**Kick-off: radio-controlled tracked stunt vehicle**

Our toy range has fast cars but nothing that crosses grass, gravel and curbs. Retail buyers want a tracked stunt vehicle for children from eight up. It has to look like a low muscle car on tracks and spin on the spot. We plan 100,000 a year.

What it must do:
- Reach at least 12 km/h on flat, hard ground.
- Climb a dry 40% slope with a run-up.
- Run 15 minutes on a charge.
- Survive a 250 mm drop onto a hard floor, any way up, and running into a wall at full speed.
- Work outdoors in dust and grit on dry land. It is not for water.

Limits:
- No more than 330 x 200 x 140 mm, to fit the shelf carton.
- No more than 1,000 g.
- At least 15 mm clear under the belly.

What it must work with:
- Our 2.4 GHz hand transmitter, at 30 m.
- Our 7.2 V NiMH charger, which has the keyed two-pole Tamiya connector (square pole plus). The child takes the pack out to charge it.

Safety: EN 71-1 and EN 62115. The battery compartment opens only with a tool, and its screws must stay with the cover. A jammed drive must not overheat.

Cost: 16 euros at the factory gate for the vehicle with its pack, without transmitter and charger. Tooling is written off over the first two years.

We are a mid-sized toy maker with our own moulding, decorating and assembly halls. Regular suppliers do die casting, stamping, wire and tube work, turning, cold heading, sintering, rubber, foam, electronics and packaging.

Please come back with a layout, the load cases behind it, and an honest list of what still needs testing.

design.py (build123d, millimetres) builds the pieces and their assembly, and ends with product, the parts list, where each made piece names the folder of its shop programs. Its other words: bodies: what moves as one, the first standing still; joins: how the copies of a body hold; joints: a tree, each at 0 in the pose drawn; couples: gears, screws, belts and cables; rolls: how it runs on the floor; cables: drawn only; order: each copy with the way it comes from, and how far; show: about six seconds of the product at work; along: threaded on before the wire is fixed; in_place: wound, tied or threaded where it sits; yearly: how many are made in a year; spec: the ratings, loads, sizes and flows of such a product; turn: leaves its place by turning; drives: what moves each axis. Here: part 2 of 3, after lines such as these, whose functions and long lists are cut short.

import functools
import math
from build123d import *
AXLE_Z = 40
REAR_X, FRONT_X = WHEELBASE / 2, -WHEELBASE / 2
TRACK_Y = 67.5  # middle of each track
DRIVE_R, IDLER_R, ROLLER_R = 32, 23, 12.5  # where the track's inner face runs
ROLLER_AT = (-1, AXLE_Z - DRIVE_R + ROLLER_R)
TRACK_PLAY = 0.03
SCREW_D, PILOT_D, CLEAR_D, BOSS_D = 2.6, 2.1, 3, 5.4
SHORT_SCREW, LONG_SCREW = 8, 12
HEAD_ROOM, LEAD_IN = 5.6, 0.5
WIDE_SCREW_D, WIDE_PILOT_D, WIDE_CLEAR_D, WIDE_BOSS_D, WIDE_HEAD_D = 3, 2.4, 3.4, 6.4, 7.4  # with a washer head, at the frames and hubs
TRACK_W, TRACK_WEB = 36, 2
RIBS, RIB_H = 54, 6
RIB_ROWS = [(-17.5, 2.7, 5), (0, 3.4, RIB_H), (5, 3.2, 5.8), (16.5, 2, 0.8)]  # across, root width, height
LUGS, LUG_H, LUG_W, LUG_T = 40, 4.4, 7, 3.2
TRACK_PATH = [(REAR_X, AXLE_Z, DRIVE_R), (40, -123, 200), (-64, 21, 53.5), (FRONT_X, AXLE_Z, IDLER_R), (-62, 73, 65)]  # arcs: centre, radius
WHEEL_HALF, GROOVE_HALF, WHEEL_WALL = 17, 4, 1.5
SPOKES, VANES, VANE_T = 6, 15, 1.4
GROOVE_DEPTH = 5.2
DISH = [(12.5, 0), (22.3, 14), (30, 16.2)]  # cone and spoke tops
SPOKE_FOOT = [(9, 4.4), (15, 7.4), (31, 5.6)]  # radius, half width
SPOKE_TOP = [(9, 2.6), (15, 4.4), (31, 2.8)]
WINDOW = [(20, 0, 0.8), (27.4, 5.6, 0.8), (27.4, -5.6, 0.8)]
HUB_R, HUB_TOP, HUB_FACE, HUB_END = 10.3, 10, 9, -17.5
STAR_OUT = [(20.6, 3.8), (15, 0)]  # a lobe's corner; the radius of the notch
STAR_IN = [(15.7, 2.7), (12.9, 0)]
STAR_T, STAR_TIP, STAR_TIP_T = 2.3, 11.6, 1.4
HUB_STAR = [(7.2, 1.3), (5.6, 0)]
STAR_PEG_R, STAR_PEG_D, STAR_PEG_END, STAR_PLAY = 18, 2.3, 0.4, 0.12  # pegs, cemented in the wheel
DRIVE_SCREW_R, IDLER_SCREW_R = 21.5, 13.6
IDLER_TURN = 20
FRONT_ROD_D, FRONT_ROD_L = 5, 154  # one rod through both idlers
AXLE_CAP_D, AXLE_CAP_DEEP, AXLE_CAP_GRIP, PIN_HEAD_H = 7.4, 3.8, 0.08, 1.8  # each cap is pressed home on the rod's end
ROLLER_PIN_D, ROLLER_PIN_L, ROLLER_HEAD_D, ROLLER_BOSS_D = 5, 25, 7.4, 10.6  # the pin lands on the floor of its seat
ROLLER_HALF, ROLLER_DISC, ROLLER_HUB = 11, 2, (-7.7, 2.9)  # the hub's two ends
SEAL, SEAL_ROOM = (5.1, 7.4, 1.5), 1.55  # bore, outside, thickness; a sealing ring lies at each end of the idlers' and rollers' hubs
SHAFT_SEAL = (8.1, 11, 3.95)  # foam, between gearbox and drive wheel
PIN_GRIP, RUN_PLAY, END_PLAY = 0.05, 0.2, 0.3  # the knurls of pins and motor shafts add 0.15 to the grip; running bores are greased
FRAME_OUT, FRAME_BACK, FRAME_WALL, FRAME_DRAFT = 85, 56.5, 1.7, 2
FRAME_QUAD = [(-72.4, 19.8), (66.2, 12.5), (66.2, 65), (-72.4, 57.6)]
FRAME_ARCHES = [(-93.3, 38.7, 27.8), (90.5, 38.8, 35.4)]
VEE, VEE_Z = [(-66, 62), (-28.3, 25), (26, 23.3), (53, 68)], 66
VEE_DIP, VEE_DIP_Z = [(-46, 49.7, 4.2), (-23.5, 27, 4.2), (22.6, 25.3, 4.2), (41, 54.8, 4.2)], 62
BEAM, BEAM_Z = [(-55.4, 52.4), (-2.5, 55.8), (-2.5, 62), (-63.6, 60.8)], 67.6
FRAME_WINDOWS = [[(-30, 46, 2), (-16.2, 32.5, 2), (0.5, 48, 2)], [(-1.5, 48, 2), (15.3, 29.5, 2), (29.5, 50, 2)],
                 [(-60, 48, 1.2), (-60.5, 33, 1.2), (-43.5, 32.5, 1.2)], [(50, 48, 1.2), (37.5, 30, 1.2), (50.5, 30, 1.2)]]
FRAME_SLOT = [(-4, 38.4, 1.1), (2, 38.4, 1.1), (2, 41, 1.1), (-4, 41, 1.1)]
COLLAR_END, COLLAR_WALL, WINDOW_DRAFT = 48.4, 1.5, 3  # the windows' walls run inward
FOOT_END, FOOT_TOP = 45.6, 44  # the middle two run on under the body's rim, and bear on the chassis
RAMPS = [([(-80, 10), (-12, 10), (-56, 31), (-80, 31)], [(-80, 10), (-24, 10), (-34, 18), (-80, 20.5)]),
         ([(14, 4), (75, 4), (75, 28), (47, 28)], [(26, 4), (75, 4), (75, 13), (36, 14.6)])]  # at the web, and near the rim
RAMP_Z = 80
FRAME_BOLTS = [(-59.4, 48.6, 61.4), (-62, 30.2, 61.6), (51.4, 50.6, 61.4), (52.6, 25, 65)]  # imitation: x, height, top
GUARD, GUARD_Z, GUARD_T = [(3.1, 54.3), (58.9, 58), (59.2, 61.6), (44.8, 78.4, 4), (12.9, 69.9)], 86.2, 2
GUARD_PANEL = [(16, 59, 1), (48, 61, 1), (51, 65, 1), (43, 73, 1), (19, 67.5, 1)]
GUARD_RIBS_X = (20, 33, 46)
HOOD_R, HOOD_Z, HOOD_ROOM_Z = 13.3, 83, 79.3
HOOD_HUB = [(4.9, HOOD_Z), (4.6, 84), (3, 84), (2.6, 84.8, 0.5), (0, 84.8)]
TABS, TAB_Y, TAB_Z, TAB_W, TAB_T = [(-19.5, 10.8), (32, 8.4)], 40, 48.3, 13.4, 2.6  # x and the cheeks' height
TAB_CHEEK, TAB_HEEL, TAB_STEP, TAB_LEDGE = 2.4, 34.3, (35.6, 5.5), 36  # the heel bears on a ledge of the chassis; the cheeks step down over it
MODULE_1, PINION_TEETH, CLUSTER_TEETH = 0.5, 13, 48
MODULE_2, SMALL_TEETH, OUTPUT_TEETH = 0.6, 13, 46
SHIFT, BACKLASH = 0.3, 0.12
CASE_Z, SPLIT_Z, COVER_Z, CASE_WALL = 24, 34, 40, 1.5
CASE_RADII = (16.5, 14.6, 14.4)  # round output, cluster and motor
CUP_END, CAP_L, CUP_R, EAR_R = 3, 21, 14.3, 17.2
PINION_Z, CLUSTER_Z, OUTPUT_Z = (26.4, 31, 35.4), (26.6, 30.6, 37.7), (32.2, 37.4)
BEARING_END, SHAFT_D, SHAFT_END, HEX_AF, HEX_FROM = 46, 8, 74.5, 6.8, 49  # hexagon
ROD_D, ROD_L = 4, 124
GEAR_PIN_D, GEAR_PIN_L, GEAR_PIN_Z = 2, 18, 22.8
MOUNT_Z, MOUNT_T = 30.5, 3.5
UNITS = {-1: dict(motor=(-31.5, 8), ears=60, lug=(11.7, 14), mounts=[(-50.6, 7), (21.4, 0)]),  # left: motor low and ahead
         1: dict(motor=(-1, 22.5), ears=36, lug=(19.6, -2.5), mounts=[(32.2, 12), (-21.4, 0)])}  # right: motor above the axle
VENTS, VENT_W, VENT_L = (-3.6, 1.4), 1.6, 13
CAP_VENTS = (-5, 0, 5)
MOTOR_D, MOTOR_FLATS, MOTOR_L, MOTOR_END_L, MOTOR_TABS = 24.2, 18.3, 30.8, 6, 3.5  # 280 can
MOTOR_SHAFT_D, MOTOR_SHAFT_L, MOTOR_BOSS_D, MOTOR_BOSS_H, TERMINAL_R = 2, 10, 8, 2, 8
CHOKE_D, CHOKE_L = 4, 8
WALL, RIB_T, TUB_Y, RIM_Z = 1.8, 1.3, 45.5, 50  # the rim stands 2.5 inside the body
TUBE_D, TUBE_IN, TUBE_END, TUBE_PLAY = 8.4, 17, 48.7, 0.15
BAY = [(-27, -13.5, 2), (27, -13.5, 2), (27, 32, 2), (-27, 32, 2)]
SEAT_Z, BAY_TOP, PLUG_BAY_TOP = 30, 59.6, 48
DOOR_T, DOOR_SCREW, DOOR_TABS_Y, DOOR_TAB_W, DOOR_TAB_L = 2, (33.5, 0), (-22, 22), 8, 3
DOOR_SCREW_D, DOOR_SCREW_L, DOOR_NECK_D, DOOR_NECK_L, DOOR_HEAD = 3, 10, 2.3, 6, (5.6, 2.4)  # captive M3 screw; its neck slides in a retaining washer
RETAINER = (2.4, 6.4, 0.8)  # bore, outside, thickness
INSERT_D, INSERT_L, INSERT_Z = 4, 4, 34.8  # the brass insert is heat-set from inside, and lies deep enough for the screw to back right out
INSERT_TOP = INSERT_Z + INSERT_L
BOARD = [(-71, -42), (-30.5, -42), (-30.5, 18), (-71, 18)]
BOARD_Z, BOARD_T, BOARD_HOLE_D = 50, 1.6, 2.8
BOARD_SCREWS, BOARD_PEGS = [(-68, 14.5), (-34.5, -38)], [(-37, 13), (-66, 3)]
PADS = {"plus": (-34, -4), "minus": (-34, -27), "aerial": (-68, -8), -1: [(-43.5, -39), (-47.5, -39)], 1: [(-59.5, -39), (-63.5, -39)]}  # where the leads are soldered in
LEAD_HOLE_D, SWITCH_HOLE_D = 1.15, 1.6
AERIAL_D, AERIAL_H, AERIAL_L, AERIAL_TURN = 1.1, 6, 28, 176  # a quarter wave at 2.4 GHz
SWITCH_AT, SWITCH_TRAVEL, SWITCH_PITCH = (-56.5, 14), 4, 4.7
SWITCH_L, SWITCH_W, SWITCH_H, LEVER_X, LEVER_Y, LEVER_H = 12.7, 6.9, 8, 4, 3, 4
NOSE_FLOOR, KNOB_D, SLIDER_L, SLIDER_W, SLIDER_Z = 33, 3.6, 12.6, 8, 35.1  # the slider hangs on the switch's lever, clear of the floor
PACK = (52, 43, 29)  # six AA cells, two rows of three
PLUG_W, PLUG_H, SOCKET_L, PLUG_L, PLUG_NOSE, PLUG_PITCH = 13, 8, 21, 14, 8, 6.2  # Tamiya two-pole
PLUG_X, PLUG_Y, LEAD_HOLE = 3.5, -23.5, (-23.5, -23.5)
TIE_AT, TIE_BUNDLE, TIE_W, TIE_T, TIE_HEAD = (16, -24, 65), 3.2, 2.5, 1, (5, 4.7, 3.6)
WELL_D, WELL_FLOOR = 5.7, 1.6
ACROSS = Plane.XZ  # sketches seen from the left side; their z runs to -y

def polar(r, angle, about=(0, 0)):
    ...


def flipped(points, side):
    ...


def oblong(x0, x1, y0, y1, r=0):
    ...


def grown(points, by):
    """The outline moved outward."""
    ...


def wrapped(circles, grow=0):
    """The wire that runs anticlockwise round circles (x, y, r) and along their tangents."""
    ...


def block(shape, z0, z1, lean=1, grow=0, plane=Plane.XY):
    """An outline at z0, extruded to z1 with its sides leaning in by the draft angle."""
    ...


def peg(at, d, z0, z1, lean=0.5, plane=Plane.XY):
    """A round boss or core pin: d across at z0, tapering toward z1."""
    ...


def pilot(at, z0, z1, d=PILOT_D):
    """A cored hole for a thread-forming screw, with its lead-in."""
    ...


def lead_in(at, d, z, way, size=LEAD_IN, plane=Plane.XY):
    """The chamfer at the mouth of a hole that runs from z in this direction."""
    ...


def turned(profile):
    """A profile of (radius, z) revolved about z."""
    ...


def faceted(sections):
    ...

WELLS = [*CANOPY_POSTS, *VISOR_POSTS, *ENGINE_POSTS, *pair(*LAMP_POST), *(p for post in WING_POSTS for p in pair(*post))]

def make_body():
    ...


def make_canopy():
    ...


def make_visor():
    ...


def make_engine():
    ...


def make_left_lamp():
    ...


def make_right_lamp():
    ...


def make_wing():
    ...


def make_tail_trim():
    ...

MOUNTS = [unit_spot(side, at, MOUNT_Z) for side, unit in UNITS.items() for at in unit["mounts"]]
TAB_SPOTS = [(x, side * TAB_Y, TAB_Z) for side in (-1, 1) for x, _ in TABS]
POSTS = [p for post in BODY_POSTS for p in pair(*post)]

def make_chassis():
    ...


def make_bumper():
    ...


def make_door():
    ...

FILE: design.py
def make_slider():
    """It is pressed on the switch's lever until the lever's tip meets the floor of its socket."""
    top, lever = BOARD_Z - SWITCH_H - 0.3, oblong(-LEVER_X / 2, LEVER_X / 2, -LEVER_Y / 2, LEVER_Y / 2)
    with BuildPart() as slider:
        add(block(oblong(-SLIDER_L / 2, SLIDER_L / 2, -SLIDER_W / 2, SLIDER_W / 2, 1.5), SLIDER_Z, SLIDER_Z + 1.4, 2))
        add(block(oblong(-3.2, 3.2, -3, 3, 0.8), SLIDER_Z + 1, top, 1))
        add([block(lever, BOARD_Z - SWITCH_H - LEVER_H, top, 0, -PIN_GRIP / 2), block(lever, top + 0.1, top - LEAD_IN - 0.1, 45, LEAD_IN)], mode=Mode.SUBTRACT)
        add(peg((0, 0), KNOB_D, SLIDER_Z + 0.5, NOSE_FLOOR - 3, 1))
        fillet(slider.edges().group_by(Axis.Z)[0], 1.2)
    return slider.part


# ================================================================ running gear
def track_spots(count, first=0.0):
    """Evenly spaced planes on the track's inner face: x along it, y outward."""
    path = wrapped(TRACK_PATH)
    for k in range(count):
        t = (k + first) / count % 1
        yield Plane(path.position_at(t) + Vector(0, 0, TRACK_Y), x_dir=-path.tangent_at(t), z_dir=(0, 0, 1))


def make_left_track():
    def tooth(z, root, tip, foot, top):
        way = math.copysign(tip / 2, top - foot)
        p = [(-root / 2, foot, z), (-tip / 2, top - way, z), (0, top, z), (tip / 2, top - way, z), (root / 2, foot, z)]
        return Wire([Edge.make_line(*p[:2]), Edge.make_three_point_arc(*p[1:4]), Edge.make_line(*p[3:]), Edge.make_line(p[4], p[0])])

    rib = Solid.make_loft([tooth(z, w, w * 0.55, 0.8, TRACK_WEB + h) for z, w, h in RIB_ROWS], ruled=True)
    lug = Solid.make_loft([tooth(z * LUG_W / 2, LUG_T - 0.2 * abs(z), 1.8 - 0.2 * abs(z), 0.7, 0.4 * abs(z) - LUG_H) for z in (-1, 0, 1)], ruled=True)
    with BuildPart() as track:
        add([block(wrapped(TRACK_PATH, TRACK_WEB), TRACK_Y, TRACK_Y + way * TRACK_W / 2, 0.6) for way in (-1, 1)])
        add([block(wrapped(TRACK_PATH), TRACK_Y, TRACK_Y + way * TRACK_W, -0.6) for way in (-1, 1)], mode=Mode.SUBTRACT)
        add([spot.location * rib for spot in track_spots(RIBS)] + [spot.location * lug for spot in track_spots(LUGS, 0.5)])
    return track.part


def make_right_track():
    with BuildPart() as track:
        add(make_left_track())
        mirror(about=Plane.YZ, mode=Mode.REPLACE)
    return track.part


def dish_z(k, z=0.0):
    """A height in the drive wheel's dish, in the dish of a wheel k times its size."""
    return z + (DISH[1][1] - z) * (1 - k)


def dish(k, sink=0.0):
    """The room over a wheel's cone and spokes; k scales the radii."""
    (r0, z0), (r1, z1), (r2, z2) = ((r * k, max(z, dish_z(k))) for r, z in DISH)
    return turned([(0, z0 - sink), (r0 + 0.55 * sink, z0 - sink), (r1 + 0.55 * sink, z1 - sink), (r2 + 3, z2 + 0.4 - sink), (r2 + 3, 25), (0, 25)])


def spoke(k, wall=0.0):
    level = lambda half, z: [(r * k, y, z) for r, y in (*((r, w * k - wall) for r, w in half), *((r, wall - w * k) for r, w in reversed(half)))]
    return faceted([level(SPOKE_FOOT, GROOVE_HALF - 0.2 * wall), level(SPOKE_TOP, WHEEL_HALF)])


def rim_section(radius, way):
    r = radius - TRACK_PLAY
    return [(r - 1.9, way * GROOVE_HALF), (r, way * GROOVE_HALF), (r - 0.13, way * WHEEL_HALF), (r - 1.65, way * WHEEL_HALF)]


def wheel_windows(k):
    return [block([(x * k, y * k, r * k) for x, y, r in WINDOW], GROOVE_HALF - 0.5, GROOVE_HALF + 2.2, 0).rotate(Axis.Z, 30 + 60 * n) for n in range(SPOKES)]


def wheel_shell(radius, screw_r, tube_d):
    """The outer half of a drive wheel or idler, before its hub is bored."""
    k = radius / DRIVE_R
    hub_r, floor, foot = HUB_R * k, GROOVE_HALF + WHEEL_WALL, dish_z(k)
    with BuildPart() as hollows:
        with PolarLocations(0, SPOKES):
            add(spoke(k, 1.3))
        add(peg((0, 0), 2 * radius - 4.6, 0, 20, 1), mode=Mode.INTERSECT)
        add(dish(k, 1.5), mode=Mode.SUBTRACT)
        add(peg((0, 0), 2 * (STAR_PEG_R + 1.6) * k, 0, 20, -1), mode=Mode.SUBTRACT)
    with BuildPart() as bosses:
        add([peg(polar(screw_r, 120 * n), BOSS_D - 0.4, -GROOVE_HALF, 20, -0.6) for n in range(3)])
        add([peg(polar(STAR_PEG_R * k, 60 + 120 * n), 4.4, foot - 1, 20, -0.6) for n in range(3)])
        add(dish(k, 0.7), mode=Mode.SUBTRACT)
    with BuildPart() as wheel:
        add(peg((0, 0), 2 * radius - 2, GROOVE_HALF, floor, 0))
        add(peg((0, 0), 2 * DISH[0][0] * k + 1.6, foot - WHEEL_WALL, GROOVE_HALF + 0.5, -35))
        with PolarLocations(0, SPOKES):
            add(spoke(k))
        add(dish(k), mode=Mode.SUBTRACT)
        add(hollows.part, mode=Mode.SUBTRACT)
        add(bosses.part)
        add(turned(rim_section(radius, 1)))
        with PolarLocations(0, SPOKES, 30):  # pads inside the rim
            add(block([(radius - 1.2, -6.5 * k), (radius - 1.2, 6.5 * k), (radius - 3.2, 4.6 * k), (radius - 3.2, -4.6 * k)], floor - 0.5, WHEEL_HALF - 1, 1.5) & peg((0, 0), 2 * radius - 2, 0, 20, 0))
        add(wheel_windows(k), mode=Mode.SUBTRACT)
        add(turned([(0, foot - 1), (hub_r + 0.2, foot - 1), (hub_r, HUB_TOP), (hub_r - 1.2, HUB_TOP), (hub_r - 1.6, HUB_FACE), (0, HUB_FACE)]))
        with PolarLocations(hub_r - 1.7, SPOKES, 30):  # imitation wheel bolts
            add(peg((0, 0), 3.1 * k, HUB_FACE - 0.5, HUB_TOP + 0.8, 4))
        add(peg((0, 0), 2 * hub_r - 2.4, -2, HUB_FACE - 2, 1), mode=Mode.SUBTRACT)
        add(peg((0, 0), tube_d, HUB_END, HUB_FACE - 1, -0.7))
        with PolarLocations(0, 3):
            add(block(oblong(tube_d / 2 - 0.5, hub_r - 0.6, -0.55, 0.55), foot - 1.2, HUB_FACE - 1, -0.5))
        add([pilot(polar(screw_r, 120 * n), -GROOVE_HALF, 3.2) for n in range(3)], mode=Mode.SUBTRACT)
        add(star_pegs(k, foot + STAR_PEG_END - 0.5, STAR_PLAY), mode=Mode.SUBTRACT)
    return wheel.part


def hexagon(across):
    return [polar(across / math.sqrt(3), 60 * n) for n in range(6)]


def make_drive_wheel():
    with BuildPart() as wheel:
        add(wheel_shell(DRIVE_R, DRIVE_SCREW_R, 11))
        add(block(hexagon(HEX_AF + RUN_PLAY), HEX_FROM - TRACK_Y, SHAFT_END - TRACK_Y, 0.5), mode=Mode.SUBTRACT)
        add(peg((0, 0), 8.8, HUB_END - 0.1, HUB_END + 0.9, 45), mode=Mode.SUBTRACT)
        add(block(star_outline(HUB_STAR, 1), HUB_FACE - 0.2, HUB_TOP - 0.2, 5))
        add([peg((0, 0), WIDE_HEAD_D + 0.4, HUB_FACE, HUB_TOP, -5), peg((0, 0), WIDE_CLEAR_D, 0, HUB_TOP, 0)], mode=Mode.SUBTRACT)
    return wheel.part


def make_idler():
    bore, seat = FRONT_ROD_D + RUN_PLAY, FRONT_ROD_L / 2 - AXLE_CAP_DEEP - SEAL_ROOM - TRACK_Y
    end = TUBE_END + WASHER_M5[2] + SEAL_ROOM - TRACK_Y  # the hub stops short, for its sealing ring
    with BuildPart() as wheel:
        add(wheel_shell(IDLER_R, IDLER_SCREW_R, TUBE_D))
        add(peg((0, 0), 13, seat - WALL, HUB_FACE - 1, 0))
        add(turned([(0, HUB_END - 1), (bore / 2 + 0.13, HUB_END - 1), (bore / 2, -GROOVE_HALF), (bore / 2 + 0.13, HUB_TOP), (0, HUB_TOP)]), mode=Mode.SUBTRACT)
        add(peg((0, 0), TUBE_D + 2, HUB_END - 1, end, 0), mode=Mode.SUBTRACT)
        add([lead_in((0, 0), bore + 0.2, end, 1, 0.2), peg((0, 0), AXLE_CAP_D + 0.4, seat, HUB_TOP, -1)], mode=Mode.SUBTRACT)
    return wheel.part


def wheel_ring(radius, screw_r, vanes):
    """The inner half: rim, web, and the drum at the bottom of the groove."""
    drum = radius - GROOVE_DEPTH
    with BuildPart() as ring:
        add(turned(rim_section(radius, -1)))
        add(turned([(screw_r - 6, -GROOVE_HALF), (radius - 1, -GROOVE_HALF), (radius - 1, -GROOVE_HALF - 1.8), (screw_r - 6, -GROOVE_HALF - 1.8)]))
        add(turned([(drum - 1.4, -GROOVE_HALF), (drum, -GROOVE_HALF), (drum - 0.1, GROOVE_HALF), (drum - 1.3, GROOVE_HALF)]))
        if vanes:
            with PolarLocations(0, vanes):  # these drive the track's lugs
                add(block(oblong(drum - 0.7, radius - 0.3, -VANE_T / 2, VANE_T / 2), -GROOVE_HALF, GROOVE_HALF, 0.8))
        with PolarLocations(screw_r, 3):
            Cylinder(CLEAR_D / 2, 3 * GROOVE_HALF + 2, mode=Mode.SUBTRACT)
    return ring.part


def make_drive_ring():
    return wheel_ring(DRIVE_R, DRIVE_SCREW_R, VANES)


def make_idler_ring():
    return wheel_ring(IDLER_R, IDLER_SCREW_R, 0)


def star_outline(lobe, k):
    (r, half), (notch, _) = lobe
    swing = math.degrees(math.atan2(half, r))
    reach = math.hypot(r, half) * k
    return [p for n in range(SPOKES) for p in ((*polar(reach, 60 * n - swing), 1.5), (*polar(reach, 60 * n + swing), 1.5), (*polar(notch * k, 60 * n + 30), 0.8))]


def star_pegs(k, end, play=0.0):
    return [peg(polar(STAR_PEG_R * k, 60 + 120 * n), STAR_PEG_D + play, dish_z(k, STAR_TIP) + 1, end, 0.6) for n in range(3)]


def star_window(k, grow=0.0):
    """The opening round the hub; it narrows upward, so that the star's inner edge is blunt."""
    return block(star_outline(STAR_IN, k), dish_z(k) - 0.2, dish_z(k, 9), 7, 0.6 * k + grow)


def star(radius):
    k = radius / DRIVE_R
    with BuildPart() as part:
        add(block(star_outline(STAR_OUT, k), 0.3, dish_z(k, STAR_TIP) + STAR_TIP_T, 1))
        add(star_window(k), mode=Mode.SUBTRACT)
        add(dish(k), mode=Mode.INTERSECT)
        add(star_pegs(k, dish_z(k) + STAR_PEG_END))
        add(dish(k).translate((0, 0, STAR_T)), mode=Mode.SUBTRACT)
    return part.part


def make_drive_star():
    return star(DRIVE_R)


def make_idler_star():
    return star(IDLER_R)


def make_roller():
    """Two discs on each side of the lugs' lane; the frame's boss reaches into the outer face, and the pin's head lies in the inner one."""
    r, bore, hub, cup = ROLLER_R - TRACK_PLAY, (ROLLER_PIN_D + RUN_PLAY) / 2, 5.6, ROLLER_BOSS_D / 2 + 0.5
    inner, outer = ROLLER_HUB
    lane, face = GROOVE_HALF + 0.2, ROLLER_HALF - ROLLER_DISC
    half = lambda root: [(r, lane), (r, lane + 1.6), (root, lane + 1.75), (root, face - 0.1), (r, face), (r - 0.05, ROLLER_HALF)]
    with BuildPart() as roller:
        with BuildSketch(Plane.XZ):
            Polygon((bore, inner + 1), (bore + 0.1, outer), (cup, outer), (cup + 0.1, ROLLER_HALF), *half(cup + 1.6)[::-1], (cup + 1.6, lane - 0.15), (cup + 1.6, outer - 1.8), (hub, outer - 2),
                    (hub, 0.15 - lane), *flipped(half(hub), -1), (ROLLER_HEAD_D / 2 + 0.4, -ROLLER_HALF), (ROLLER_HEAD_D / 2 + 0.3, inner), (bore + 0.4, inner), (bore + 0.01, inner + 0.4), align=None)
        revolve(axis=Axis.Z)
    return roller.part


def dome(d):
    """A head from its rim to its axis; its underside lies at z = 0."""
    return [(d / 2, 0.8), (d * 0.4, 1.4), (d * 0.22, PIN_HEAD_H), (0, PIN_HEAD_H)]


def pin_profile():
    r, tip = ROLLER_PIN_D / 2, -ROLLER_PIN_L
    return [(0, tip), (r - 0.4, tip), (r, tip + 0.6), (r, 0), (ROLLER_HEAD_D / 2, 0), *dome(ROLLER_HEAD_D)]


def cap_profile():
    bore, r, mouth = (FRONT_ROD_D - AXLE_CAP_GRIP) / 2, AXLE_CAP_D / 2, -AXLE_CAP_DEEP
    return [(0, 0), (bore, 0), (bore, mouth + 0.3), (bore + 0.2, mouth), (r, mouth), *dome(AXLE_CAP_D)]


def domed(profile):
    with BuildPart() as piece:
        with BuildSketch(Plane.XZ):
            with BuildLine():
                Polyline(profile[-1], *profile[:-3])
                ThreePointArc(*profile[-4:-1])
                Line(*profile[-2:])
            make_face()
        revolve(axis=Axis.Z)
    return piece.part


def make_axle_cap():
    return domed(cap_profile())


def make_roller_pin():
    return domed(pin_profile())


def rod(d, length):
    with BuildPart() as piece:
        Cylinder(d / 2, length)
        chamfer(piece.edges().filter_by(GeomType.CIRCLE), LEAD_IN)
    return piece.part


def make_front_rod():
    return rod(FRONT_ROD_D, FRONT_ROD_L)


def frame_box(wall, z0, z1):
    lean = math.tan(math.radians(FRAME_DRAFT))
    with BuildPart() as box:
        add(block(FRAME_QUAD, z0, z1, FRAME_DRAFT, (z0 - FRAME_OUT) * lean - wall))
        add([peg(c, 2 * (c[2] + wall - 2 * lean), FRAME_OUT + 2, FRAME_BACK - 2, -FRAME_DRAFT) for c in FRAME_ARCHES], mode=Mode.SUBTRACT)
    return box.part


def frame_reliefs(wall):
    """What stands up in the frame's pocket; with a wall, the hollows behind it."""
    foot = FRAME_BACK - 1
    with BuildPart() as vee:
        add(block(VEE, VEE_Z - wall, foot, -10, -0.85 * wall))
        add(block(VEE_DIP, VEE_Z + 0.5 - wall, VEE_DIP_Z - wall, 35, 0.35 + 0.55 * wall), mode=Mode.SUBTRACT)
    ramps = [faceted([[(x, y, z) for x, y, _ in grown(p, -1.15 * wall)] for p, z in zip(ramp, (foot, RAMP_Z - wall))]) for ramp in RAMPS]
    hood = [(0, foot), (HOOD_R + 1.1, foot), (HOOD_R - 0.2, HOOD_ROOM_Z), (0, HOOD_ROOM_Z)] if wall else [(0, foot), (HOOD_R + 2.8, foot), (HOOD_R + 1.4, HOOD_Z - 2.5), (HOOD_R, HOOD_Z), (0, HOOD_Z)]
    return [vee.part, *ramps, turned(hood).translate((*ROLLER_AT, 0)), block(GUARD, GUARD_Z, foot, -1, -wall)]


def frame_tab(x, high):
    """A channel that lies on the chassis: the roller's load presses its heel down, and pulls on its screw."""
    half, (step, low) = TAB_W / 2, TAB_STEP
    section = lambda z, w, y0, y1: [(x - w, y0, z), (x + w, y0, z), (x + w, y1, z), (x - w, y1, z)]
    lean = lambda z: (z - TAB_Y - WIDE_BOSS_D / 2) * 0.01
    cheeks = [(TAB_HEEL, low), (step, low + 0.1), (step + 1.2, high - 0.3), (VEE_Z - 1, high)]
    with BuildPart() as tab:
        add(faceted([section(z, half + lean(z), TAB_Z - lean(z), TAB_Z + top) for z, top in cheeks]))
        add(faceted([section(z, half - TAB_CHEEK - lean(z), TAB_Z + TAB_T + lean(z), 70) for z in (TAB_HEEL - 1, VEE_Z)]), mode=Mode.SUBTRACT)
        add(peg((x, TAB_Y), WIDE_CLEAR_D, -TAB_Z + 1, -TAB_Z - 4, 0, Plane.XZ), mode=Mode.SUBTRACT)
    return tab.part


def window_back(window):
    """The back of the wall that a window lies in: the vee's dip, or the web."""
    return VEE_DIP_Z - FRAME_WALL if VEE_DIP[0][0] < window[0][0] < VEE_DIP[-1][0] else FRAME_BACK


def window_taper(window):
    """How much narrower a window is at the end of its collar."""
    return (window_back(window) - COLLAR_END) * math.tan(math.radians(WINDOW_DRAFT))


def frame_foot(window):
    """The lower part of a collar, carried on to the chassis."""
    taper = window_taper(window)
    with BuildPart() as foot:
        add(block(window, COLLAR_END, FOOT_END, 1, COLLAR_WALL - taper - 0.04))
        add(block(window, COLLAR_END, FOOT_END - 1, -1, 0.04 - taper), mode=Mode.SUBTRACT)
        add(block(oblong(-40, 40, 20, FOOT_TOP), COLLAR_END, FOOT_END, 1), mode=Mode.INTERSECT)
    return foot.part


def guard_rib(x):
    floor = GUARD[0][1] + (x - GUARD[0][0]) * (GUARD[1][1] - GUARD[0][1]) / (GUARD[1][0] - GUARD[0][0]) + 1
    return faceted([[(u, v, z) for u, v, _ in oblong(x - half, x + half, floor, floor + high)] for z, half, high in ((GUARD_Z + 0.1, 0.7, 9), (GUARD_Z - 9, 0.55, 1))])


def make_left_frame():
    mouth, floor = TRACK_Y + ROLLER_HUB[1] + SEAL_ROOM, TRACK_Y + ROLLER_HUB[0] - SEAL_ROOM + ROLLER_PIN_L
    with BuildPart() as pocket:
        add(frame_box(FRAME_WALL, FRAME_OUT + 1, FRAME_BACK + FRAME_WALL))
        for relief in frame_reliefs(0):
            add(relief, mode=Mode.SUBTRACT)
        with BuildPart():  # sunk fields between the spokes on the roller's hood
            add(turned([(5.8, HOOD_Z + 0.5), (6.2, HOOD_Z - 1.4), (10.2, HOOD_Z - 1.4), (10.8, HOOD_Z + 0.5)]).translate((*ROLLER_AT, 0)))
            add([block([(4, -1.5), (12, -0.6), (12, 0.6), (4, 1.5)], HOOD_Z + 1, HOOD_Z - 3, -3).rotate(Axis.Z, a).translate((*ROLLER_AT, 0)) for a in (25, 90, 155)], mode=Mode.SUBTRACT)
            add(block(oblong(-20, 20, 0, ROLLER_AT[1] - 1.2), HOOD_Z + 1, HOOD_Z - 3, -3), mode=Mode.SUBTRACT)
        add(block(BEAM, VEE_Z - 0.5, BEAM_Z, 10), mode=Mode.SUBTRACT)
        add([block(w, FRAME_BACK + 1, FRAME_BACK + 3, 10, 2.2) for w in FRAME_WINDOWS[2:]], mode=Mode.SUBTRACT)  # raised rims
        add([turned([(0, FRAME_BACK), (1.7, FRAME_BACK), (1.5, top, 1.2), (0, top)]).translate((x, y, 0)) for x, y, top in FRAME_BOLTS], mode=Mode.SUBTRACT)
        add(turned([(0, HOOD_Z - 1), (5.1, HOOD_Z - 1), *HOOD_HUB]).translate((*ROLLER_AT, 0)), mode=Mode.SUBTRACT)
    with BuildPart() as frame:
        add(frame_box(0, FRAME_OUT, FRAME_BACK))
        add(block(GUARD, GUARD_Z, FRAME_OUT - 0.5, 0) & block(FRAME_QUAD, 80, 90, 0))
        add(block(GUARD, GUARD_Z, GUARD_Z + GUARD_T, 25))
        for hollow in frame_reliefs(FRAME_WALL):
            add(hollow, mode=Mode.SUBTRACT)
        add([frame_tab(*tab) for tab in TABS] + [guard_rib(x) for x in GUARD_RIBS_X])
        add([block(w, window_back(w) + 0.5, COLLAR_END, WINDOW_DRAFT, COLLAR_WALL) for w in FRAME_WINDOWS])
        add(block(oblong(TABS[0][0] - 6.4, TABS[0][0] + 6.4, TAB_Z - 1.8, TAB_Z + 1), VEE_DIP_Z - 1, COLLAR_END, 0.5))  # ties the front tab to the collar under it
        add(peg(ROLLER_AT, ROLLER_BOSS_D, HOOD_ROOM_Z + 0.5, mouth, 0.5) & frame_box(0, FRAME_OUT, FRAME_BACK))  # seat of the roller's pin
        add(pocket.part, mode=Mode.SUBTRACT)
        add([block(w, COLLAR_END - 0.2, VEE_DIP_Z + 3, -WINDOW_DRAFT, -window_taper(w)) for w in FRAME_WINDOWS], mode=Mode.SUBTRACT)
        add(block(FRAME_SLOT, window_back(FRAME_SLOT) - 0.2, VEE_DIP_Z + 3, -WINDOW_DRAFT), mode=Mode.SUBTRACT)
        add(block(GUARD_PANEL, GUARD_Z + GUARD_T + 0.1, GUARD_Z + GUARD_T - 0.4, 20), mode=Mode.SUBTRACT)
        add([frame_foot(w) for w in FRAME_WINDOWS[:2]])
        add([peg(ROLLER_AT, ROLLER_PIN_D - PIN_GRIP, mouth - 1, floor, 0), lead_in(ROLLER_AT, ROLLER_PIN_D - PIN_GRIP, mouth, 1, 0.3)], mode=Mode.SUBTRACT)
    return frame.part


def make_right_frame():
    with BuildPart() as frame:
        add(make_left_frame())
        mirror(about=Plane.YZ, mode=Mode.REPLACE)
    return frame.part


# ================================================================ drive units
def teeth(module, count, shift):
    """An involute spur gear's outline at 20 degrees, with a tooth on +x."""
    pressure, pitch = math.radians(20), module * count / 2
    base, tip, root = pitch * math.cos(pressure), pitch + module * (1 + shift), pitch - module * (1.25 - shift)
    involute = lambda a: math.tan(a) - a
    thick = module * (math.pi / 2 + 2 * shift * math.tan(pressure)) - BACKLASH / 2
    half = lambda r: math.degrees(thick / (2 * pitch) + involute(pressure) - involute(math.acos(min(1, base / r))))
    radii, step, edges = (root, (max(root, base) + tip) / 2, tip), 360 / count, []
    for k in range(count):
        up, down = ([polar(r, k * step + way * half(r)) for r in radii] for way in (-1, 1))
        edges += [Edge.make_three_point_arc(*up), Edge.make_line(up[2], down[2]), Edge.make_three_point_arc(*down[::-1]), Edge.make_line(down[0], polar(root, (k + 1) * step - half(root)))]
    return Wire(edges)


def cluster_at(side):
    """The cluster's pin lies at its two centre distances from the axle and the motor."""
    motor = UNITS[side]["motor"]
    first, second, span = MODULE_1 * (PINION_TEETH + CLUSTER_TEETH) / 2, MODULE_2 * (SMALL_TEETH + OUTPUT_TEETH) / 2, math.hypot(*motor)
    return polar(second, math.degrees(math.atan2(motor[1], motor[0]) - math.acos((second**2 + span**2 - first**2) / (2 * second * span))))


def gear_turns(side):
    """The angles at which cluster and pinion stand in mesh with the output gear."""
    cluster, motor = cluster_at(side), UNITS[side]["motor"]
    meshed = lambda line, turn, count, other: line + 180 + 180 / other + (line - turn) * count / other
    middle = meshed(math.degrees(math.atan2(cluster[1], cluster[0])), 0, OUTPUT_TEETH, SMALL_TEETH)
    return middle, meshed(math.degrees(math.atan2(motor[1] - cluster[1], motor[0] - cluster[0])), middle, CLUSTER_TEETH, PINION_TEETH)


def make_pinion():
    """Its nose leads it into mesh, and the floor of its bore stops it on the shaft's end."""
    low, top, nose = PINION_Z
    with BuildPart() as pinion:
        add(block(teeth(MODULE_1, PINION_TEETH, SHIFT), low, top + 1.4, 0))
        add(turned([(0, low), (4.2, low), (4.2, top - 0.3), (2.4, top + 1.5), (0, top + 1.5)]), mode=Mode.INTERSECT)
        add(peg((0, 0), 4.8, top + 1, nose, 6))
        add([peg((0, 0), MOTOR_SHAFT_D - PIN_GRIP, low - 1, CASE_Z + MOTOR_SHAFT_L, 0), lead_in((0, 0), MOTOR_SHAFT_D - PIN_GRIP, low, 1, 0.3)], mode=Mode.SUBTRACT)
    return pinion.part


def make_cluster_gear():
    low, middle, top = CLUSTER_Z
    with BuildPart() as gear:
        add(block(teeth(MODULE_1, CLUSTER_TEETH, -SHIFT), low, middle, 0))
        add(turned([(2.8, low - 1), (10, low - 1), (9.8, middle - 1.8), (3, middle - 1.8)]), mode=Mode.SUBTRACT)
        add(block(teeth(MODULE_2, SMALL_TEETH, SHIFT), middle, top, 0))
        add(peg((0, 0), 4.6, CASE_Z + CASE_WALL + 0.2, low + 0.5, -1))
        add([peg((0, 0), GEAR_PIN_D + 0.12, CASE_Z, COVER_Z, 0), lead_in((0, 0), GEAR_PIN_D + 0.12, CASE_Z + CASE_WALL + 0.2, 1, 0.3)], mode=Mode.SUBTRACT)
    return gear.part

def make_output_gear():
    low, top = OUTPUT_Z
    r, foot, bore = SHAFT_D / 2, CASE_Z + CASE_WALL + 0.2, (ROD_D + RUN_PLAY) / 2
    with BuildPart() as gear:
        add(block(teeth(MODULE_2, OUTPUT_TEETH, -SHIFT), low, top, 0))
        add(turned([(3, low - 1), (11.4, low - 1), (11.2, top - 2), (3, top - 2)]), mode=Mode.SUBTRACT)
        add(turned([(0, foot), (r - 0.1, foot), (r + 0.05, top - 1), (r + 1.5, top - 1), (r + 1.45, COVER_Z - CASE_WALL - 0.2), (r + 0.05, COVER_Z - CASE_WALL - 0.2), (r - 0.05, HEX_FROM), (0, HEX_FROM)]))
        add(block(hexagon(HEX_AF), HEX_FROM, SHAFT_END, 0.5))
        add(turned([(0, foot - 1), (bore + 0.9, foot - 1), (bore + 0.33, foot + 0.4), (bore, ROD_L / 2 + END_PLAY), (0, ROD_L / 2 + END_PLAY)]), mode=Mode.SUBTRACT)
        add(pilot((0, 0), SHAFT_END, ROD_L / 2 + 1.6, WIDE_PILOT_D), mode=Mode.SUBTRACT)
    return gear.part


def case_outline(side, grow=0):
    spots = [(0, 0), cluster_at(side), UNITS[side]["motor"]]
    return wrapped([(*p, r) for p, r in zip(spots, CASE_RADII)], grow)


def columns(side):
    unit = UNITS[side]
    return [polar(EAR_R, unit["ears"] + a, unit["motor"]) for a in (0, 180)]


def about_motor(side, shape):
    return shape.rotate(Axis.Z, UNITS[side]["ears"]).translate((*UNITS[side]["motor"], 0))


def mount_ear(side, at, grow=0):
    """A flat ear that is screwed down to the chassis."""
    way = math.copysign(1, at[0])
    plan = [(at[0] - way * 8, MOUNT_Z - 4.4), (at[0] + way * 3.2, MOUNT_Z - 3.2, 3), (at[0] + way * 3.4, SPLIT_Z + grow), (at[0] - way * 8, SPLIT_Z + grow)]
    return block(plan, -at[1] + grow, -at[1] - MOUNT_T - grow, 0, plane=Plane.XZ)


def cup_vents(side, reach=20):
    x, y = UNITS[side]["motor"]
    return [block(oblong(x + u - VENT_W / 2, x + u + VENT_W / 2, CUP_END + 4, CUP_END + 4 + VENT_L), -y - 10.5, -y - reach, -1, plane=Plane.XZ) for u in VENTS]


def gear_case(side):
    unit, floor = UNITS[side], CASE_Z + CASE_WALL
    motor = unit["motor"]
    with BuildPart() as case:
        add(block(case_outline(side), SPLIT_Z, CASE_Z, 1))
        add([mount_ear(side, at) for at in unit["mounts"]])
        add(peg(motor, 2 * CUP_R - 0.3, CASE_Z, CUP_END, 0.5))
        add(about_motor(side, block(oblong(-EAR_R, EAR_R, -1.4, 1.4), SPLIT_Z, CUP_END, 0.5)))
        add(block(case_outline(side, -CASE_WALL), SPLIT_Z, floor, 1), mode=Mode.SUBTRACT)
        add([peg(p, BOSS_D + 0.2, SPLIT_Z, CUP_END, 0.5) for p in columns(side)] + [peg(unit["lug"], BOSS_D + 0.2, SPLIT_Z, CASE_Z + 0.5, 0.5)])
        add([peg((0, 0), 7.6, CASE_Z, CASE_Z - 4, 1), peg(cluster_at(side), 5, CASE_Z, GEAR_PIN_Z - 1.4, 2)])
        with BuildPart(mode=Mode.SUBTRACT):  # the motor's seat, with ribs on its flats
            add(peg(motor, MOTOR_D + 0.15, CASE_Z, CUP_END - 1, -0.5))
            add([about_motor(side, block(oblong(u - 0.6, u + 0.6, *sorted((v * (MOTOR_FLATS / 2 + 0.05), v * 14))), CASE_Z + 1, CUP_END + 1, 0.5)) for u in (-2.2, 2.2) for v in (-1, 1)], mode=Mode.SUBTRACT)
        add([peg(motor, MOTOR_BOSS_D + 0.1, CASE_Z - 1, floor + 1, 0), peg((0, 0), ROD_D + 0.1, CASE_Z - 5, floor + 1, 0)], mode=Mode.SUBTRACT)
        add(peg(cluster_at(side), GEAR_PIN_D + 0.02, floor + 1, GEAR_PIN_Z, 0), mode=Mode.SUBTRACT)
        add([lead_in(cluster_at(side), GEAR_PIN_D, floor, -1, 0.3), lead_in(motor, MOTOR_BOSS_D + 0.1, CASE_Z, 1, 0.4), lead_in((0, 0), ROD_D + 0.1, CASE_Z - 4, 1, 0.4)], mode=Mode.SUBTRACT)
        add([pilot(p, z0, z1) for p in columns(side) for z0, z1 in ((SPLIT_Z, 19.3), (CUP_END, 17.7))] + [pilot(unit["lug"], SPLIT_Z, floor + 0.4)], mode=Mode.SUBTRACT)
        add([peg((at[0], MOUNT_Z), CLEAR_D, -at[1] + 1, -at[1] - MOUNT_T - 0.1, 0, Plane.XZ) for at in unit["mounts"]], mode=Mode.SUBTRACT)
        add(cup_vents(side), mode=Mode.SUBTRACT)
    return case.part


def gear_cover(side):
    unit, roof = UNITS[side], COVER_Z - CASE_WALL
    lugs = [*columns(side), unit["lug"]]
    with BuildPart() as cover:
        add(block(case_outline(side), SPLIT_Z, COVER_Z, 1))
        fillet(cover.edges().group_by(Axis.Z)[-1], 1.5)
        add(block(case_outline(side, 1.2), SPLIT_Z + 1.4, SPLIT_Z, 0))
        with BuildPart():  # skirt that centres it on the case
            add(block(case_outline(side, 1.2), SPLIT_Z, SPLIT_Z - 1.6, 0))
            add(block(case_outline(side, 0.08), SPLIT_Z, SPLIT_Z - 2, -3), mode=Mode.SUBTRACT)
            add([peg(p, BOSS_D + 3, SPLIT_Z, SPLIT_Z - 2, 0) for p in lugs] + [mount_ear(side, at, 0.4) for at in unit["mounts"]], mode=Mode.SUBTRACT)
            add(peg((0, -CASE_RADII[0]), 5, SPLIT_Z, SPLIT_Z - 2, 0), mode=Mode.SUBTRACT)  # clears the case's gate
        add(block(case_outline(side, -CASE_WALL), SPLIT_Z, roof, 1), mode=Mode.SUBTRACT)
        add([peg(p, BOSS_D + 0.4, SPLIT_Z, COVER_Z, 1) for p in lugs])
        add([peg((0, 0), SHAFT_D + 3.6, COVER_Z, BEARING_END, 1), peg(cluster_at(side), 5, COVER_Z, GEAR_PIN_Z + GEAR_PIN_L + 1.9, 2)])
        add(peg(cluster_at(side), 4.6, roof, CLUSTER_Z[2] + END_PLAY, 3))  # thrust boss of the cluster
        add(peg((0, 0), SHAFT_D + 0.3, roof - 1, BEARING_END + 1, 0.5), mode=Mode.SUBTRACT)
        add(peg(cluster_at(side), GEAR_PIN_D + 0.02, roof - 1, GEAR_PIN_Z + GEAR_PIN_L + 0.7, 0), mode=Mode.SUBTRACT)
        add([lead_in((0, 0), SHAFT_D + 0.3, roof, 1, 0.4), lead_in(cluster_at(side), GEAR_PIN_D, CLUSTER_Z[2] + END_PLAY, 1)], mode=Mode.SUBTRACT)
        add([peg(p, CLEAR_D, SPLIT_Z - 1, COVER_Z + 1, 0.5) for p in lugs], mode=Mode.SUBTRACT)
    return cover.part


def make_left_case():
    return gear_case(-1)


def make_right_case():
    return gear_case(1)


def make_left_cover():
    return gear_cover(-1)


def make_right_cover():
    return gear_cover(1)


def cap_vents(way, reach=20):
    return [block(oblong(u - VENT_W / 2, u + VENT_W / 2, -5, -5 - VENT_L), way * 10, way * reach, -1, plane=Plane.XZ) for u in CAP_VENTS]


def make_motor_cap():
    """Its mouth lies at z = 0."""
    stop = CASE_Z - MOTOR_L - CUP_END - END_PLAY
    with BuildPart() as cap:
        add(peg((0, 0), 2 * CUP_R - 0.2, 0, -CAP_L, 0.7))
        fillet(cap.edges().group_by(Axis.Z)[0], 1.2)
        add(peg((0, 0), 2 * CUP_R + 1.8, 0, -2.4, 1))
        add(block(oblong(-EAR_R - 3, EAR_R + 3, -3, 3, 2.8), 0, -2.4, 1))
        with BuildPart(mode=Mode.SUBTRACT):
            add(peg((0, 0), MOTOR_D + 0.6, 0.5, CASE_WALL - CAP_L, 0.7))
            add([block(oblong(9.6, 14, -0.6, 0.6), stop, -CAP_L, -0.5).rotate(Axis.Z, a) for a in (-30, 30, 150, 210)], mode=Mode.SUBTRACT)  # stops behind the motor
        add(block(oblong(-10.2, 10.2, -3.6, 3.6, 3.4), 2 - CAP_L, -CAP_L - 1, 0), mode=Mode.SUBTRACT)
        with PolarLocations(EAR_R, 2):
            Cylinder(CLEAR_D / 2, 6, mode=Mode.SUBTRACT)
        add(cap_vents(1) + cap_vents(-1), mode=Mode.SUBTRACT)
    return cap.part


def make_rear_rod():
    return rod(ROD_D, ROD_L)


# ================================================================ board and bought parts
def make_board():
    with BuildPart() as board:
        with BuildSketch():
            Polygon(*BOARD, align=None)
            with Locations(*BOARD_SCREWS, *BOARD_PEGS):
                Circle(BOARD_HOLE_D / 2, mode=Mode.SUBTRACT)
            with Locations(*[(SWITCH_AT[0] + n * SWITCH_PITCH, SWITCH_AT[1]) for n in (-1, 0, 1)]):
                Circle(SWITCH_HOLE_D / 2, mode=Mode.SUBTRACT)
            with Locations(PADS["plus"], PADS["minus"], PADS["aerial"], *PADS[-1], *PADS[1]):
                Circle(LEAD_HOLE_D / 2, mode=Mode.SUBTRACT)
        extrude(amount=BOARD_T)
    return board.part


def make_aerial():
    with BuildPart() as aerial:
        with BuildLine(Plane.XZ):
            FilletPolyline((0, 0), (0, AERIAL_H), (AERIAL_L, AERIAL_H), radius=3)
        with BuildSketch():
            Circle(AERIAL_D / 2)
        sweep()
    return aerial.part


def make_motor():
    top = Align.CENTER, Align.CENTER, Align.MAX
    with BuildPart() as motor:
        for less, z, length in ((0, 0, MOTOR_L - MOTOR_END_L), (1, MOTOR_END_L - MOTOR_L, MOTOR_END_L)):
            with BuildSketch(Plane.XY.offset(z)):
                Circle((MOTOR_D - less) / 2)
                Rectangle(MOTOR_D + 1, MOTOR_FLATS - less, mode=Mode.INTERSECT)
            extrude(amount=-length)
        fillet(motor.faces().sort_by(Axis.Z)[-1].edges(), 0.9)
        Cylinder(MOTOR_BOSS_D / 2, MOTOR_BOSS_H, align=(Align.CENTER, Align.CENTER, Align.MIN))
        Cylinder(MOTOR_SHAFT_D / 2 + 0.02, 2 * MOTOR_BOSS_H + 2, mode=Mode.SUBTRACT)
        with Locations((0, 0, -MOTOR_L)):
            Cylinder(MOTOR_BOSS_D / 2, MOTOR_TABS / 2, align=top)  # rear bearing
        with Locations((-TERMINAL_R, 0, -MOTOR_L), (TERMINAL_R, 0, -MOTOR_L)):
            Box(0.4, 2.4, MOTOR_TABS, align=top)
        with Locations((TERMINAL_R - 2.4, 5, -MOTOR_L)):
            Cylinder(0.8, 0.6, mode=Mode.SUBTRACT)  # the dot that marks the plus terminal
    return motor.part


def make_motor_shaft():
    with BuildPart() as shaft:
        add(peg((0, 0), MOTOR_SHAFT_D, -MOTOR_BOSS_H - 0.9, MOTOR_SHAFT_L, 0))
        chamfer(shaft.edges().group_by(Axis.Z)[-1], 0.2)
    return shaft.part


def make_choke():
    with BuildPart() as choke:
        add(peg((0, 0), CHOKE_D, 0, -CHOKE_L, 0))
        fillet(choke.edges().filter_by(GeomType.CIRCLE), 0.6)
    return choke.part


def make_capacitor():
    with BuildPart() as capacitor:
        Cylinder(2.4, 1.6)
        fillet(capacitor.edges().filter_by(GeomType.CIRCLE), 0.6)
        Cylinder(0.3, 2 * TERMINAL_R - 0.4, rotation=(0, 90, 0))
    return capacitor.part


def make_switch():
    with BuildPart() as body:
        with Locations((0, 0, SWITCH_H / 2)):
            Box(SWITCH_L - 0.4, SWITCH_W - 0.4, SWITCH_H)
            with Locations((0, 0, 0.4)):
                Box(SWITCH_L, SWITCH_W, SWITCH_H - 0.8)  # steel frame
            with Locations((0, 0, SWITCH_H / 2)):
                Box(LEVER_X + SWITCH_TRAVEL + 0.2, LEVER_Y + 0.2, 2, mode=Mode.SUBTRACT)
        with Locations(*[(n * SWITCH_PITCH, 0, -1.2) for n in (-1, 0, 1)]):
            Box(1.2, 0.4, 4)
    return body.part


def make_switch_lever():
    with BuildPart() as lever:
        with Locations((-SWITCH_TRAVEL / 2, 0, SWITCH_H - 0.95)):
            Box(LEVER_X, LEVER_Y, LEVER_H + 0.95, align=(Align.CENTER, Align.CENTER, Align.MIN))
    return lever.part


def make_pack():
    with BuildPart() as pack:
        Box(*PACK)
        fillet(pack.edges().filter_by(Axis.X), 7)
    return pack.part


def plug_noses(play):
    """Tamiya keying: the square pole is plus, and takes the red lead; the round one is minus."""
    keyed = [oblong(-PLUG_PITCH / 2 - 2.3, -PLUG_PITCH / 2 + 2.3, -2.3, 2.3, 2.1), oblong(PLUG_PITCH / 2 - 2.3, PLUG_PITCH / 2 + 2.3, -2.3, 2.3, 0.5)]
    return [block(nose, 0, -PLUG_NOSE - play, 0, play, Plane.YZ) for nose in keyed]


def make_plug():
    with BuildPart() as plug:
        add(block(oblong(-PLUG_W / 2, PLUG_W / 2, -PLUG_H / 2, PLUG_H / 2, 1), 0, PLUG_L, 0, plane=Plane.YZ))
        add(plug_noses(0))
        add(block([(6, PLUG_H / 2 - 1), (6, PLUG_H / 2 + 2.4), (-6, PLUG_H / 2 + 2.4), (-6, PLUG_H / 2 + 0.2), (-4.6, PLUG_H / 2 + 0.2), (-4.6, PLUG_H / 2 + 1.3), (3, PLUG_H / 2 + 1.3), (3, PLUG_H / 2 - 1)], -2, 2, 0, plane=ACROSS))  # latch
    return plug.part


def make_socket():
    with BuildPart() as socket:
        add(block(oblong(-PLUG_W / 2, PLUG_W / 2, -PLUG_H / 2, PLUG_H / 2, 1), 0, -SOCKET_L, 0, plane=Plane.YZ))
        add(plug_noses(0.15), mode=Mode.SUBTRACT)
        add(block([(-4.55, PLUG_H / 2 - 0.5), (-4.55, PLUG_H / 2 + 0.7), (-2, PLUG_H / 2 - 0.5)], -2, 2, 0, plane=ACROSS))  # barb
    return socket.part


def make_cable_tie():
    r = TIE_BUNDLE / 2
    with BuildPart() as tie:
        with Locations((-r - TIE_T / 2, 0, -r - TIE_HEAD[2] / 2)):
            Box(*TIE_HEAD)
        fillet(tie.edges().filter_by(Axis.Z), 1)
        with BuildSketch(Plane.XZ):
            for size, mode in ((r + TIE_T, Mode.ADD), (r, Mode.SUBTRACT)):
                Circle(size, mode=mode)
                Rectangle(size, size, align=Align.MAX, mode=mode)
        extrude(amount=TIE_W / 2, both=True)
    return tie.part


def cross_recess(top):
    return [block(oblong(-1.3, 1.3, -0.3, 0.3), top - 1.1, top + 1, 0).rotate(Axis.Z, turn) for turn in (0, 90)]


def make_screw(length):
    with BuildPart() as screw:
        add(turned([(0, -length), (0.25, -length), (SCREW_D / 2, 2.1 - length), (SCREW_D / 2, 0), (2.45, 0), (2.45, 1.2), (2.15, 1.8), (1.6, 2.15), (0, 2.15)]))
        add(cross_recess(2.15), mode=Mode.SUBTRACT)
    return screw.part


def make_wide_screw():
    r, flange = WIDE_SCREW_D / 2, WIDE_HEAD_D / 2
    with BuildPart() as screw:
        add(turned([(0, -LONG_SCREW), (r - 0.5, -LONG_SCREW), (r, 1.2 - LONG_SCREW), (r, 0), (flange, 0), (flange, 0.7, 0.3), (2.5, 0.7), (2.5, 2.3, 1.2), (0, 2.3)]))
        add(cross_recess(2.3), mode=Mode.SUBTRACT)
    return screw.part


def make_door_screw():
    r, neck, (head, high) = DOOR_SCREW_D / 2, DOOR_NECK_D / 2, DOOR_HEAD
    with BuildPart() as screw:
        add(turned([(0, -DOOR_SCREW_L), (r - 0.3, -DOOR_SCREW_L), (r, 0.3 - DOOR_SCREW_L), (r, -DOOR_NECK_L), (neck, -DOOR_NECK_L), (neck, 0), (head / 2, 0), (head / 2, high, 1.3), (0, high)]))
        add(cross_recess(high), mode=Mode.SUBTRACT)
    return screw.part


def make_insert():
    with BuildPart() as insert:
        add(peg((0, 0), INSERT_D, 0, -INSERT_L, 0))
        add(peg((0, 0), DOOR_SCREW_D, 0, -INSERT_L, 0), mode=Mode.SUBTRACT)
    return insert.part


def make_washer(bore, outside, thick):
    with BuildPart() as washer:
        with BuildSketch():
            Circle(outside / 2)
            Circle(bore / 2, mode=Mode.SUBTRACT)
        extrude(amount=thick)
    return washer.part


def make_gear_pin():
    with BuildPart() as pin:
        add(peg((0, 0), GEAR_PIN_D, 0, GEAR_PIN_L, 0))
        chamfer(pin.edges().filter_by(GeomType.CIRCLE), 0.2)
    return pin.part


# ================================================================ places
SIDES = (-1, 1)  # left, right
DOWN = Location((0, 0, 0), (180, 0, 0))
WASHER_M5 = (5.3, 10, 1)  # ISO 7089


def outward(side, x=0.0, z=0.0, y=0.0):
    """A place on one side of the vehicle whose z points outward."""
    return Plane((x, side * y, z), x_dir=(-side, 0, 0), z_dir=(0, side, 0)).location


def in_unit(side, at=(0, 0), z=0.0, turn=0.0):
    return outward(side, REAR_X, AXLE_Z) * Location((*at, z), (0, 0, turn))


def on_motor(side, z):
    return in_unit(side, UNITS[side]["motor"], z, UNITS[side]["ears"])


def drive_place(side):
    return outward(side, REAR_X, AXLE_Z, TRACK_Y)


def idler_place(side):
    return outward(side, FRONT_X, AXLE_Z, TRACK_Y) * Rot(0, 0, IDLER_TURN)


def roller_place(side):
    return outward(side, *ROLLER_AT, TRACK_Y)


def seal_places(side):
    """The sealing rings of one side: at the idler's inner and outer end, then at the roller's."""
    idler_ends = TUBE_END + WASHER_M5[2], FRONT_ROD_L / 2 - AXLE_CAP_DEEP - SEAL[2]
    roller_ends = TRACK_Y + ROLLER_HUB[0] - SEAL_ROOM, TRACK_Y + ROLLER_HUB[1] + SEAL_ROOM - SEAL[2]
    return [outward(side, FRONT_X, AXLE_Z, y) for y in idler_ends] + [outward(side, *ROLLER_AT, y) for y in roller_ends]


def ring_screws(place, radius):
    return [place * Location((*polar(radius, 120 * n), -GROOVE_HALF - 1.8)) * DOWN for n in range(3)]


TERMINALS_Z = CASE_Z - MOTOR_L - MOTOR_TABS
SWITCH_PLACE = Location((*SWITCH_AT, BOARD_Z)) * DOWN
PLUG_PLACE = Location((PLUG_X, PLUG_Y, SEAT_Z + PLUG_H / 2))
PACK_AT = (0, (BAY[0][1] + BAY[2][1]) / 2, SEAT_Z + PACK[2] / 2)

if __name__ == "__main__":
    short, long, wide = make_screw(SHORT_SCREW), make_screw(LONG_SCREW), make_wide_screw()
    drive_wheel, drive_ring, drive_star, idler, idler_ring, idler_star = make_drive_wheel(), make_drive_ring(), make_drive_star(), make_idler(), make_idler_ring(), make_idler_star()
    roller, roller_pin, axle_cap, axle_washer = make_roller(), make_roller_pin(), make_axle_cap(), make_washer(*WASHER_M5)
    sealing_ring, shaft_seal = make_washer(*SEAL), make_washer(*SHAFT_SEAL)
    pinion, cluster, output, gear_pin = make_pinion(), make_cluster_gear(), make_output_gear(), make_gear_pin()
    motor, motor_shaft, motor_cap, choke, capacitor = make_motor(), make_motor_shaft(), make_motor_cap(), make_choke(), make_capacitor()
    assembly = Compound(children=[
        Location() * make_chassis(),  # Chassis-1
        Location() * make_bumper(),  # Bumper-1
        Location() * make_door(),  # Battery door-1
        Location() * make_body(),  # Body shell-1
        Location() * make_canopy(),  # Canopy-1
        Location() * make_visor(),  # Visor-1
        Location() * make_engine(),  # Dummy engine-1
        Location() * make_left_lamp(),  # Left lamp pod-1
        Location() * make_right_lamp(),  # Right lamp pod-1
        Location() * make_wing(),  # Rear spoiler-1
        Location() * make_tail_trim(),  # Tail trim-1
        outward(-1) * make_left_frame(),  # Left side frame-1
        outward(1) * make_right_frame(),  # Right side frame-1
        outward(-1) * make_left_track(),  # Left track belt-1
        outward(1) * make_right_track(),  # Right track belt-1
        *[drive_place(s) * drive_wheel for s in SIDES],  # Drive wheel
        *[drive_place(s) * drive_ring for s in SIDES],  # Drive sprocket ring
        *[drive_place(s) * drive_star for s in SIDES],  # Drive wheel star
        *[drive_place(s) * Pos(0, 0, HUB_FACE) * wide for s in SIDES],  # Hub screw
        *[p * short for s in SIDES for p in ring_screws(drive_place(s), DRIVE_SCREW_R)],  # Drive ring screw
        *[idler_place(s) * idler for s in SIDES],  # Idler wheel
        *[idler_place(s) * idler_ring for s in SIDES],  # Idler ring
        *[idler_place(s) * idler_star for s in SIDES],  # Idler star
        *[p * short for s in SIDES for p in ring_screws(idler_place(s), IDLER_SCREW_R)],  # Idler ring screw
        outward(-1, FRONT_X, AXLE_Z) * make_front_rod(),  # Front axle rod-1
        *[outward(s, FRONT_X, AXLE_Z, FRONT_ROD_L / 2) * axle_cap for s in SIDES],  # Axle cap
        *[outward(s, FRONT_X, AXLE_Z, TUBE_END) * axle_washer for s in SIDES],  # Idler washer
        *[p * sealing_ring for s in SIDES for p in seal_places(s)],  # Sealing ring
        *[outward(s, REAR_X, AXLE_Z, BEARING_END) * shaft_seal for s in SIDES],  # Shaft seal
        *[roller_place(s) * roller for s in SIDES],  # Roller
        *[roller_place(s) * Pos(0, 0, ROLLER_HUB[0] - SEAL_ROOM) * DOWN * roller_pin for s in SIDES],  # Roller pin
        in_unit(-1) * make_left_case(),  # Left gearbox case-1
        in_unit(1) * make_right_case(),  # Right gearbox case-1
        in_unit(-1) * make_left_cover(),  # Left gearbox cover-1
        in_unit(1) * make_right_cover(),  # Right gearbox cover-1
        *[in_unit(s) * output for s in SIDES],  # Output gear
        *[in_unit(s, cluster_at(s), 0, gear_turns(s)[0]) * cluster for s in SIDES],  # Cluster gear
        *[in_unit(s, cluster_at(s), GEAR_PIN_Z) * gear_pin for s in SIDES],  # Gear pin
        *[in_unit(s, UNITS[s]["motor"], 0, gear_turns(s)[1]) * pinion for s in SIDES],  # Pinion
        *[on_motor(s, CASE_Z) * motor for s in SIDES],  # Motor
        *[on_motor(s, CASE_Z) * motor_shaft for s in SIDES],  # Motor shaft
        *[on_motor(s, TERMINALS_Z) * Pos(x, 0, 0) * choke for s in SIDES for x in (-TERMINAL_R, TERMINAL_R)],  # Choke
        *[on_motor(s, TERMINALS_Z + 0.6) * capacitor for s in SIDES],  # Motor capacitor
        *[on_motor(s, CUP_END) * motor_cap for s in SIDES],  # Motor cap
        in_unit(-1) * make_rear_rod(),  # Rear axle rod-1
        *[on_motor(s, CUP_END - 2.4) * Pos(x, 0, 0) * DOWN * long for s in SIDES for x in (-EAR_R, EAR_R)],  # Cap screw
        *[in_unit(s, p, COVER_Z) * long for s in SIDES for p in (*columns(s), UNITS[s]["lug"])],  # Cover screw
        *[Pos(x, y, z + MOUNT_T) * long for x, y, z in MOUNTS],  # Gearbox screw
        *[Pos(x, y, z + TAB_T) * wide for x, y, z in TAB_SPOTS],  # Frame screw
        *[Pos(x, y, z - WALL - 1.6 * (x < 0)) * DOWN * long for x, y, z in POSTS],  # Body screw
        *[Pos(x, y, z - WELL_FLOOR) * DOWN * short for x, y, z in WELLS],  # Trim screw
        Pos(*DOOR_SCREW, SEAT_Z - DOOR_T) * DOWN * make_door_screw(),  # Door screw-1
        Pos(*DOOR_SCREW, SEAT_Z) * make_washer(*RETAINER),  # Retaining washer-1
        Pos(*DOOR_SCREW, INSERT_TOP) * make_insert(),  # Door insert-1
        Pos(0, 0, BOARD_Z) * make_board(),  # Receiver board-1
        *[Pos(*p, BOARD_Z + BOARD_T) * short for p in BOARD_SCREWS],  # Board screw
        Location((*PADS["aerial"], BOARD_Z), (0, 0, AERIAL_TURN)) * make_aerial(),  # Aerial-1
        SWITCH_PLACE * make_switch(),  # Power switch-1
        SWITCH_PLACE * make_switch_lever(),  # Switch lever-1
        Pos(SWITCH_AT[0] - SWITCH_TRAVEL / 2, SWITCH_AT[1], 0) * make_slider(),  # Switch slider-1
        Pos(PACK_AT) * make_pack(),  # Battery pack-1
        PLUG_PLACE * make_plug(),  # Battery plug-1
        PLUG_PLACE * make_socket(),  # Battery socket-1
        Location(TIE_AT, (0, 0, 90)) * make_cable_tie(),  # Cable tie-1
    ])

# ================================================================ product
BLACK, GREY, SILVER, GREEN, YELLOW, NATURAL = "#1c1c1e plastic", "#85858c plastic", "#aeaeb6 plastic", "#3fd024 plastic", "#e0d010 plastic", "#ebe8dc plastic"
MADE = {
    "Chassis": ("chassis", "ABS", BLACK), "Bumper": ("bumper", "PP", BLACK), "Battery door": ("door", "ABS", SILVER), "Switch slider": ("slider", "ABS", SILVER),
    "Body shell": ("body", "ABS", GREEN), "Canopy": ("canopy", "ABS", SILVER), "Visor": ("visor", "ABS", GREEN), "Dummy engine": ("engine", "ABS", SILVER),
    "Left lamp pod": ("left_lamp", "ABS", SILVER), "Right lamp pod": ("right_lamp", "ABS", SILVER), "Rear spoiler": ("wing", "PP", SILVER), "Tail trim": ("tail_trim", "ABS", GREY),
    "Left side frame": ("left_frame", "ABS", GREY), "Right side frame": ("right_frame", "ABS", GREY),
    "Left track belt": ("left_track", "TPE", "black rubber"), "Right track belt": ("right_track", "TPE", "black rubber"),
    "Drive wheel": ("drive_wheel", "ABS", BLACK), "Drive sprocket ring": ("drive_ring", "ABS", BLACK), "Drive wheel star": ("drive_star", "ABS", YELLOW),
    "Idler wheel": ("idler", "ABS", BLACK), "Idler ring": ("idler_ring", "ABS", BLACK), "Idler star": ("idler_star", "ABS", YELLOW), "Roller": ("roller", "acetal (POM)", GREY),
    "Axle cap": ("axle_cap", "cold-heading steel C10C", "nickel"), "Roller pin": ("roller_pin", "cold-heading steel C10C", "zinc steel"),
    "Front axle rod": ("front_rod", "spring steel", "zinc steel"), "Rear axle rod": ("rear_rod", "spring steel", "zinc steel"),
    "Left gearbox case": ("left_case", "PA6", NATURAL), "Right gearbox case": ("right_case", "PA6", NATURAL),
    "Left gearbox cover": ("left_cover", "PA6", NATURAL), "Right gearbox cover": ("right_cover", "PA6", NATURAL), "Motor cap": ("motor_cap", "PA6", NATURAL),
    "Output gear": ("output_gear", "acetal (POM)", NATURAL), "Cluster gear": ("cluster_gear", "PA6", NATURAL), "Pinion": ("pinion", "acetal (POM)", NATURAL),
    "Receiver board": ("board", "FR4", "green plastic"),
}
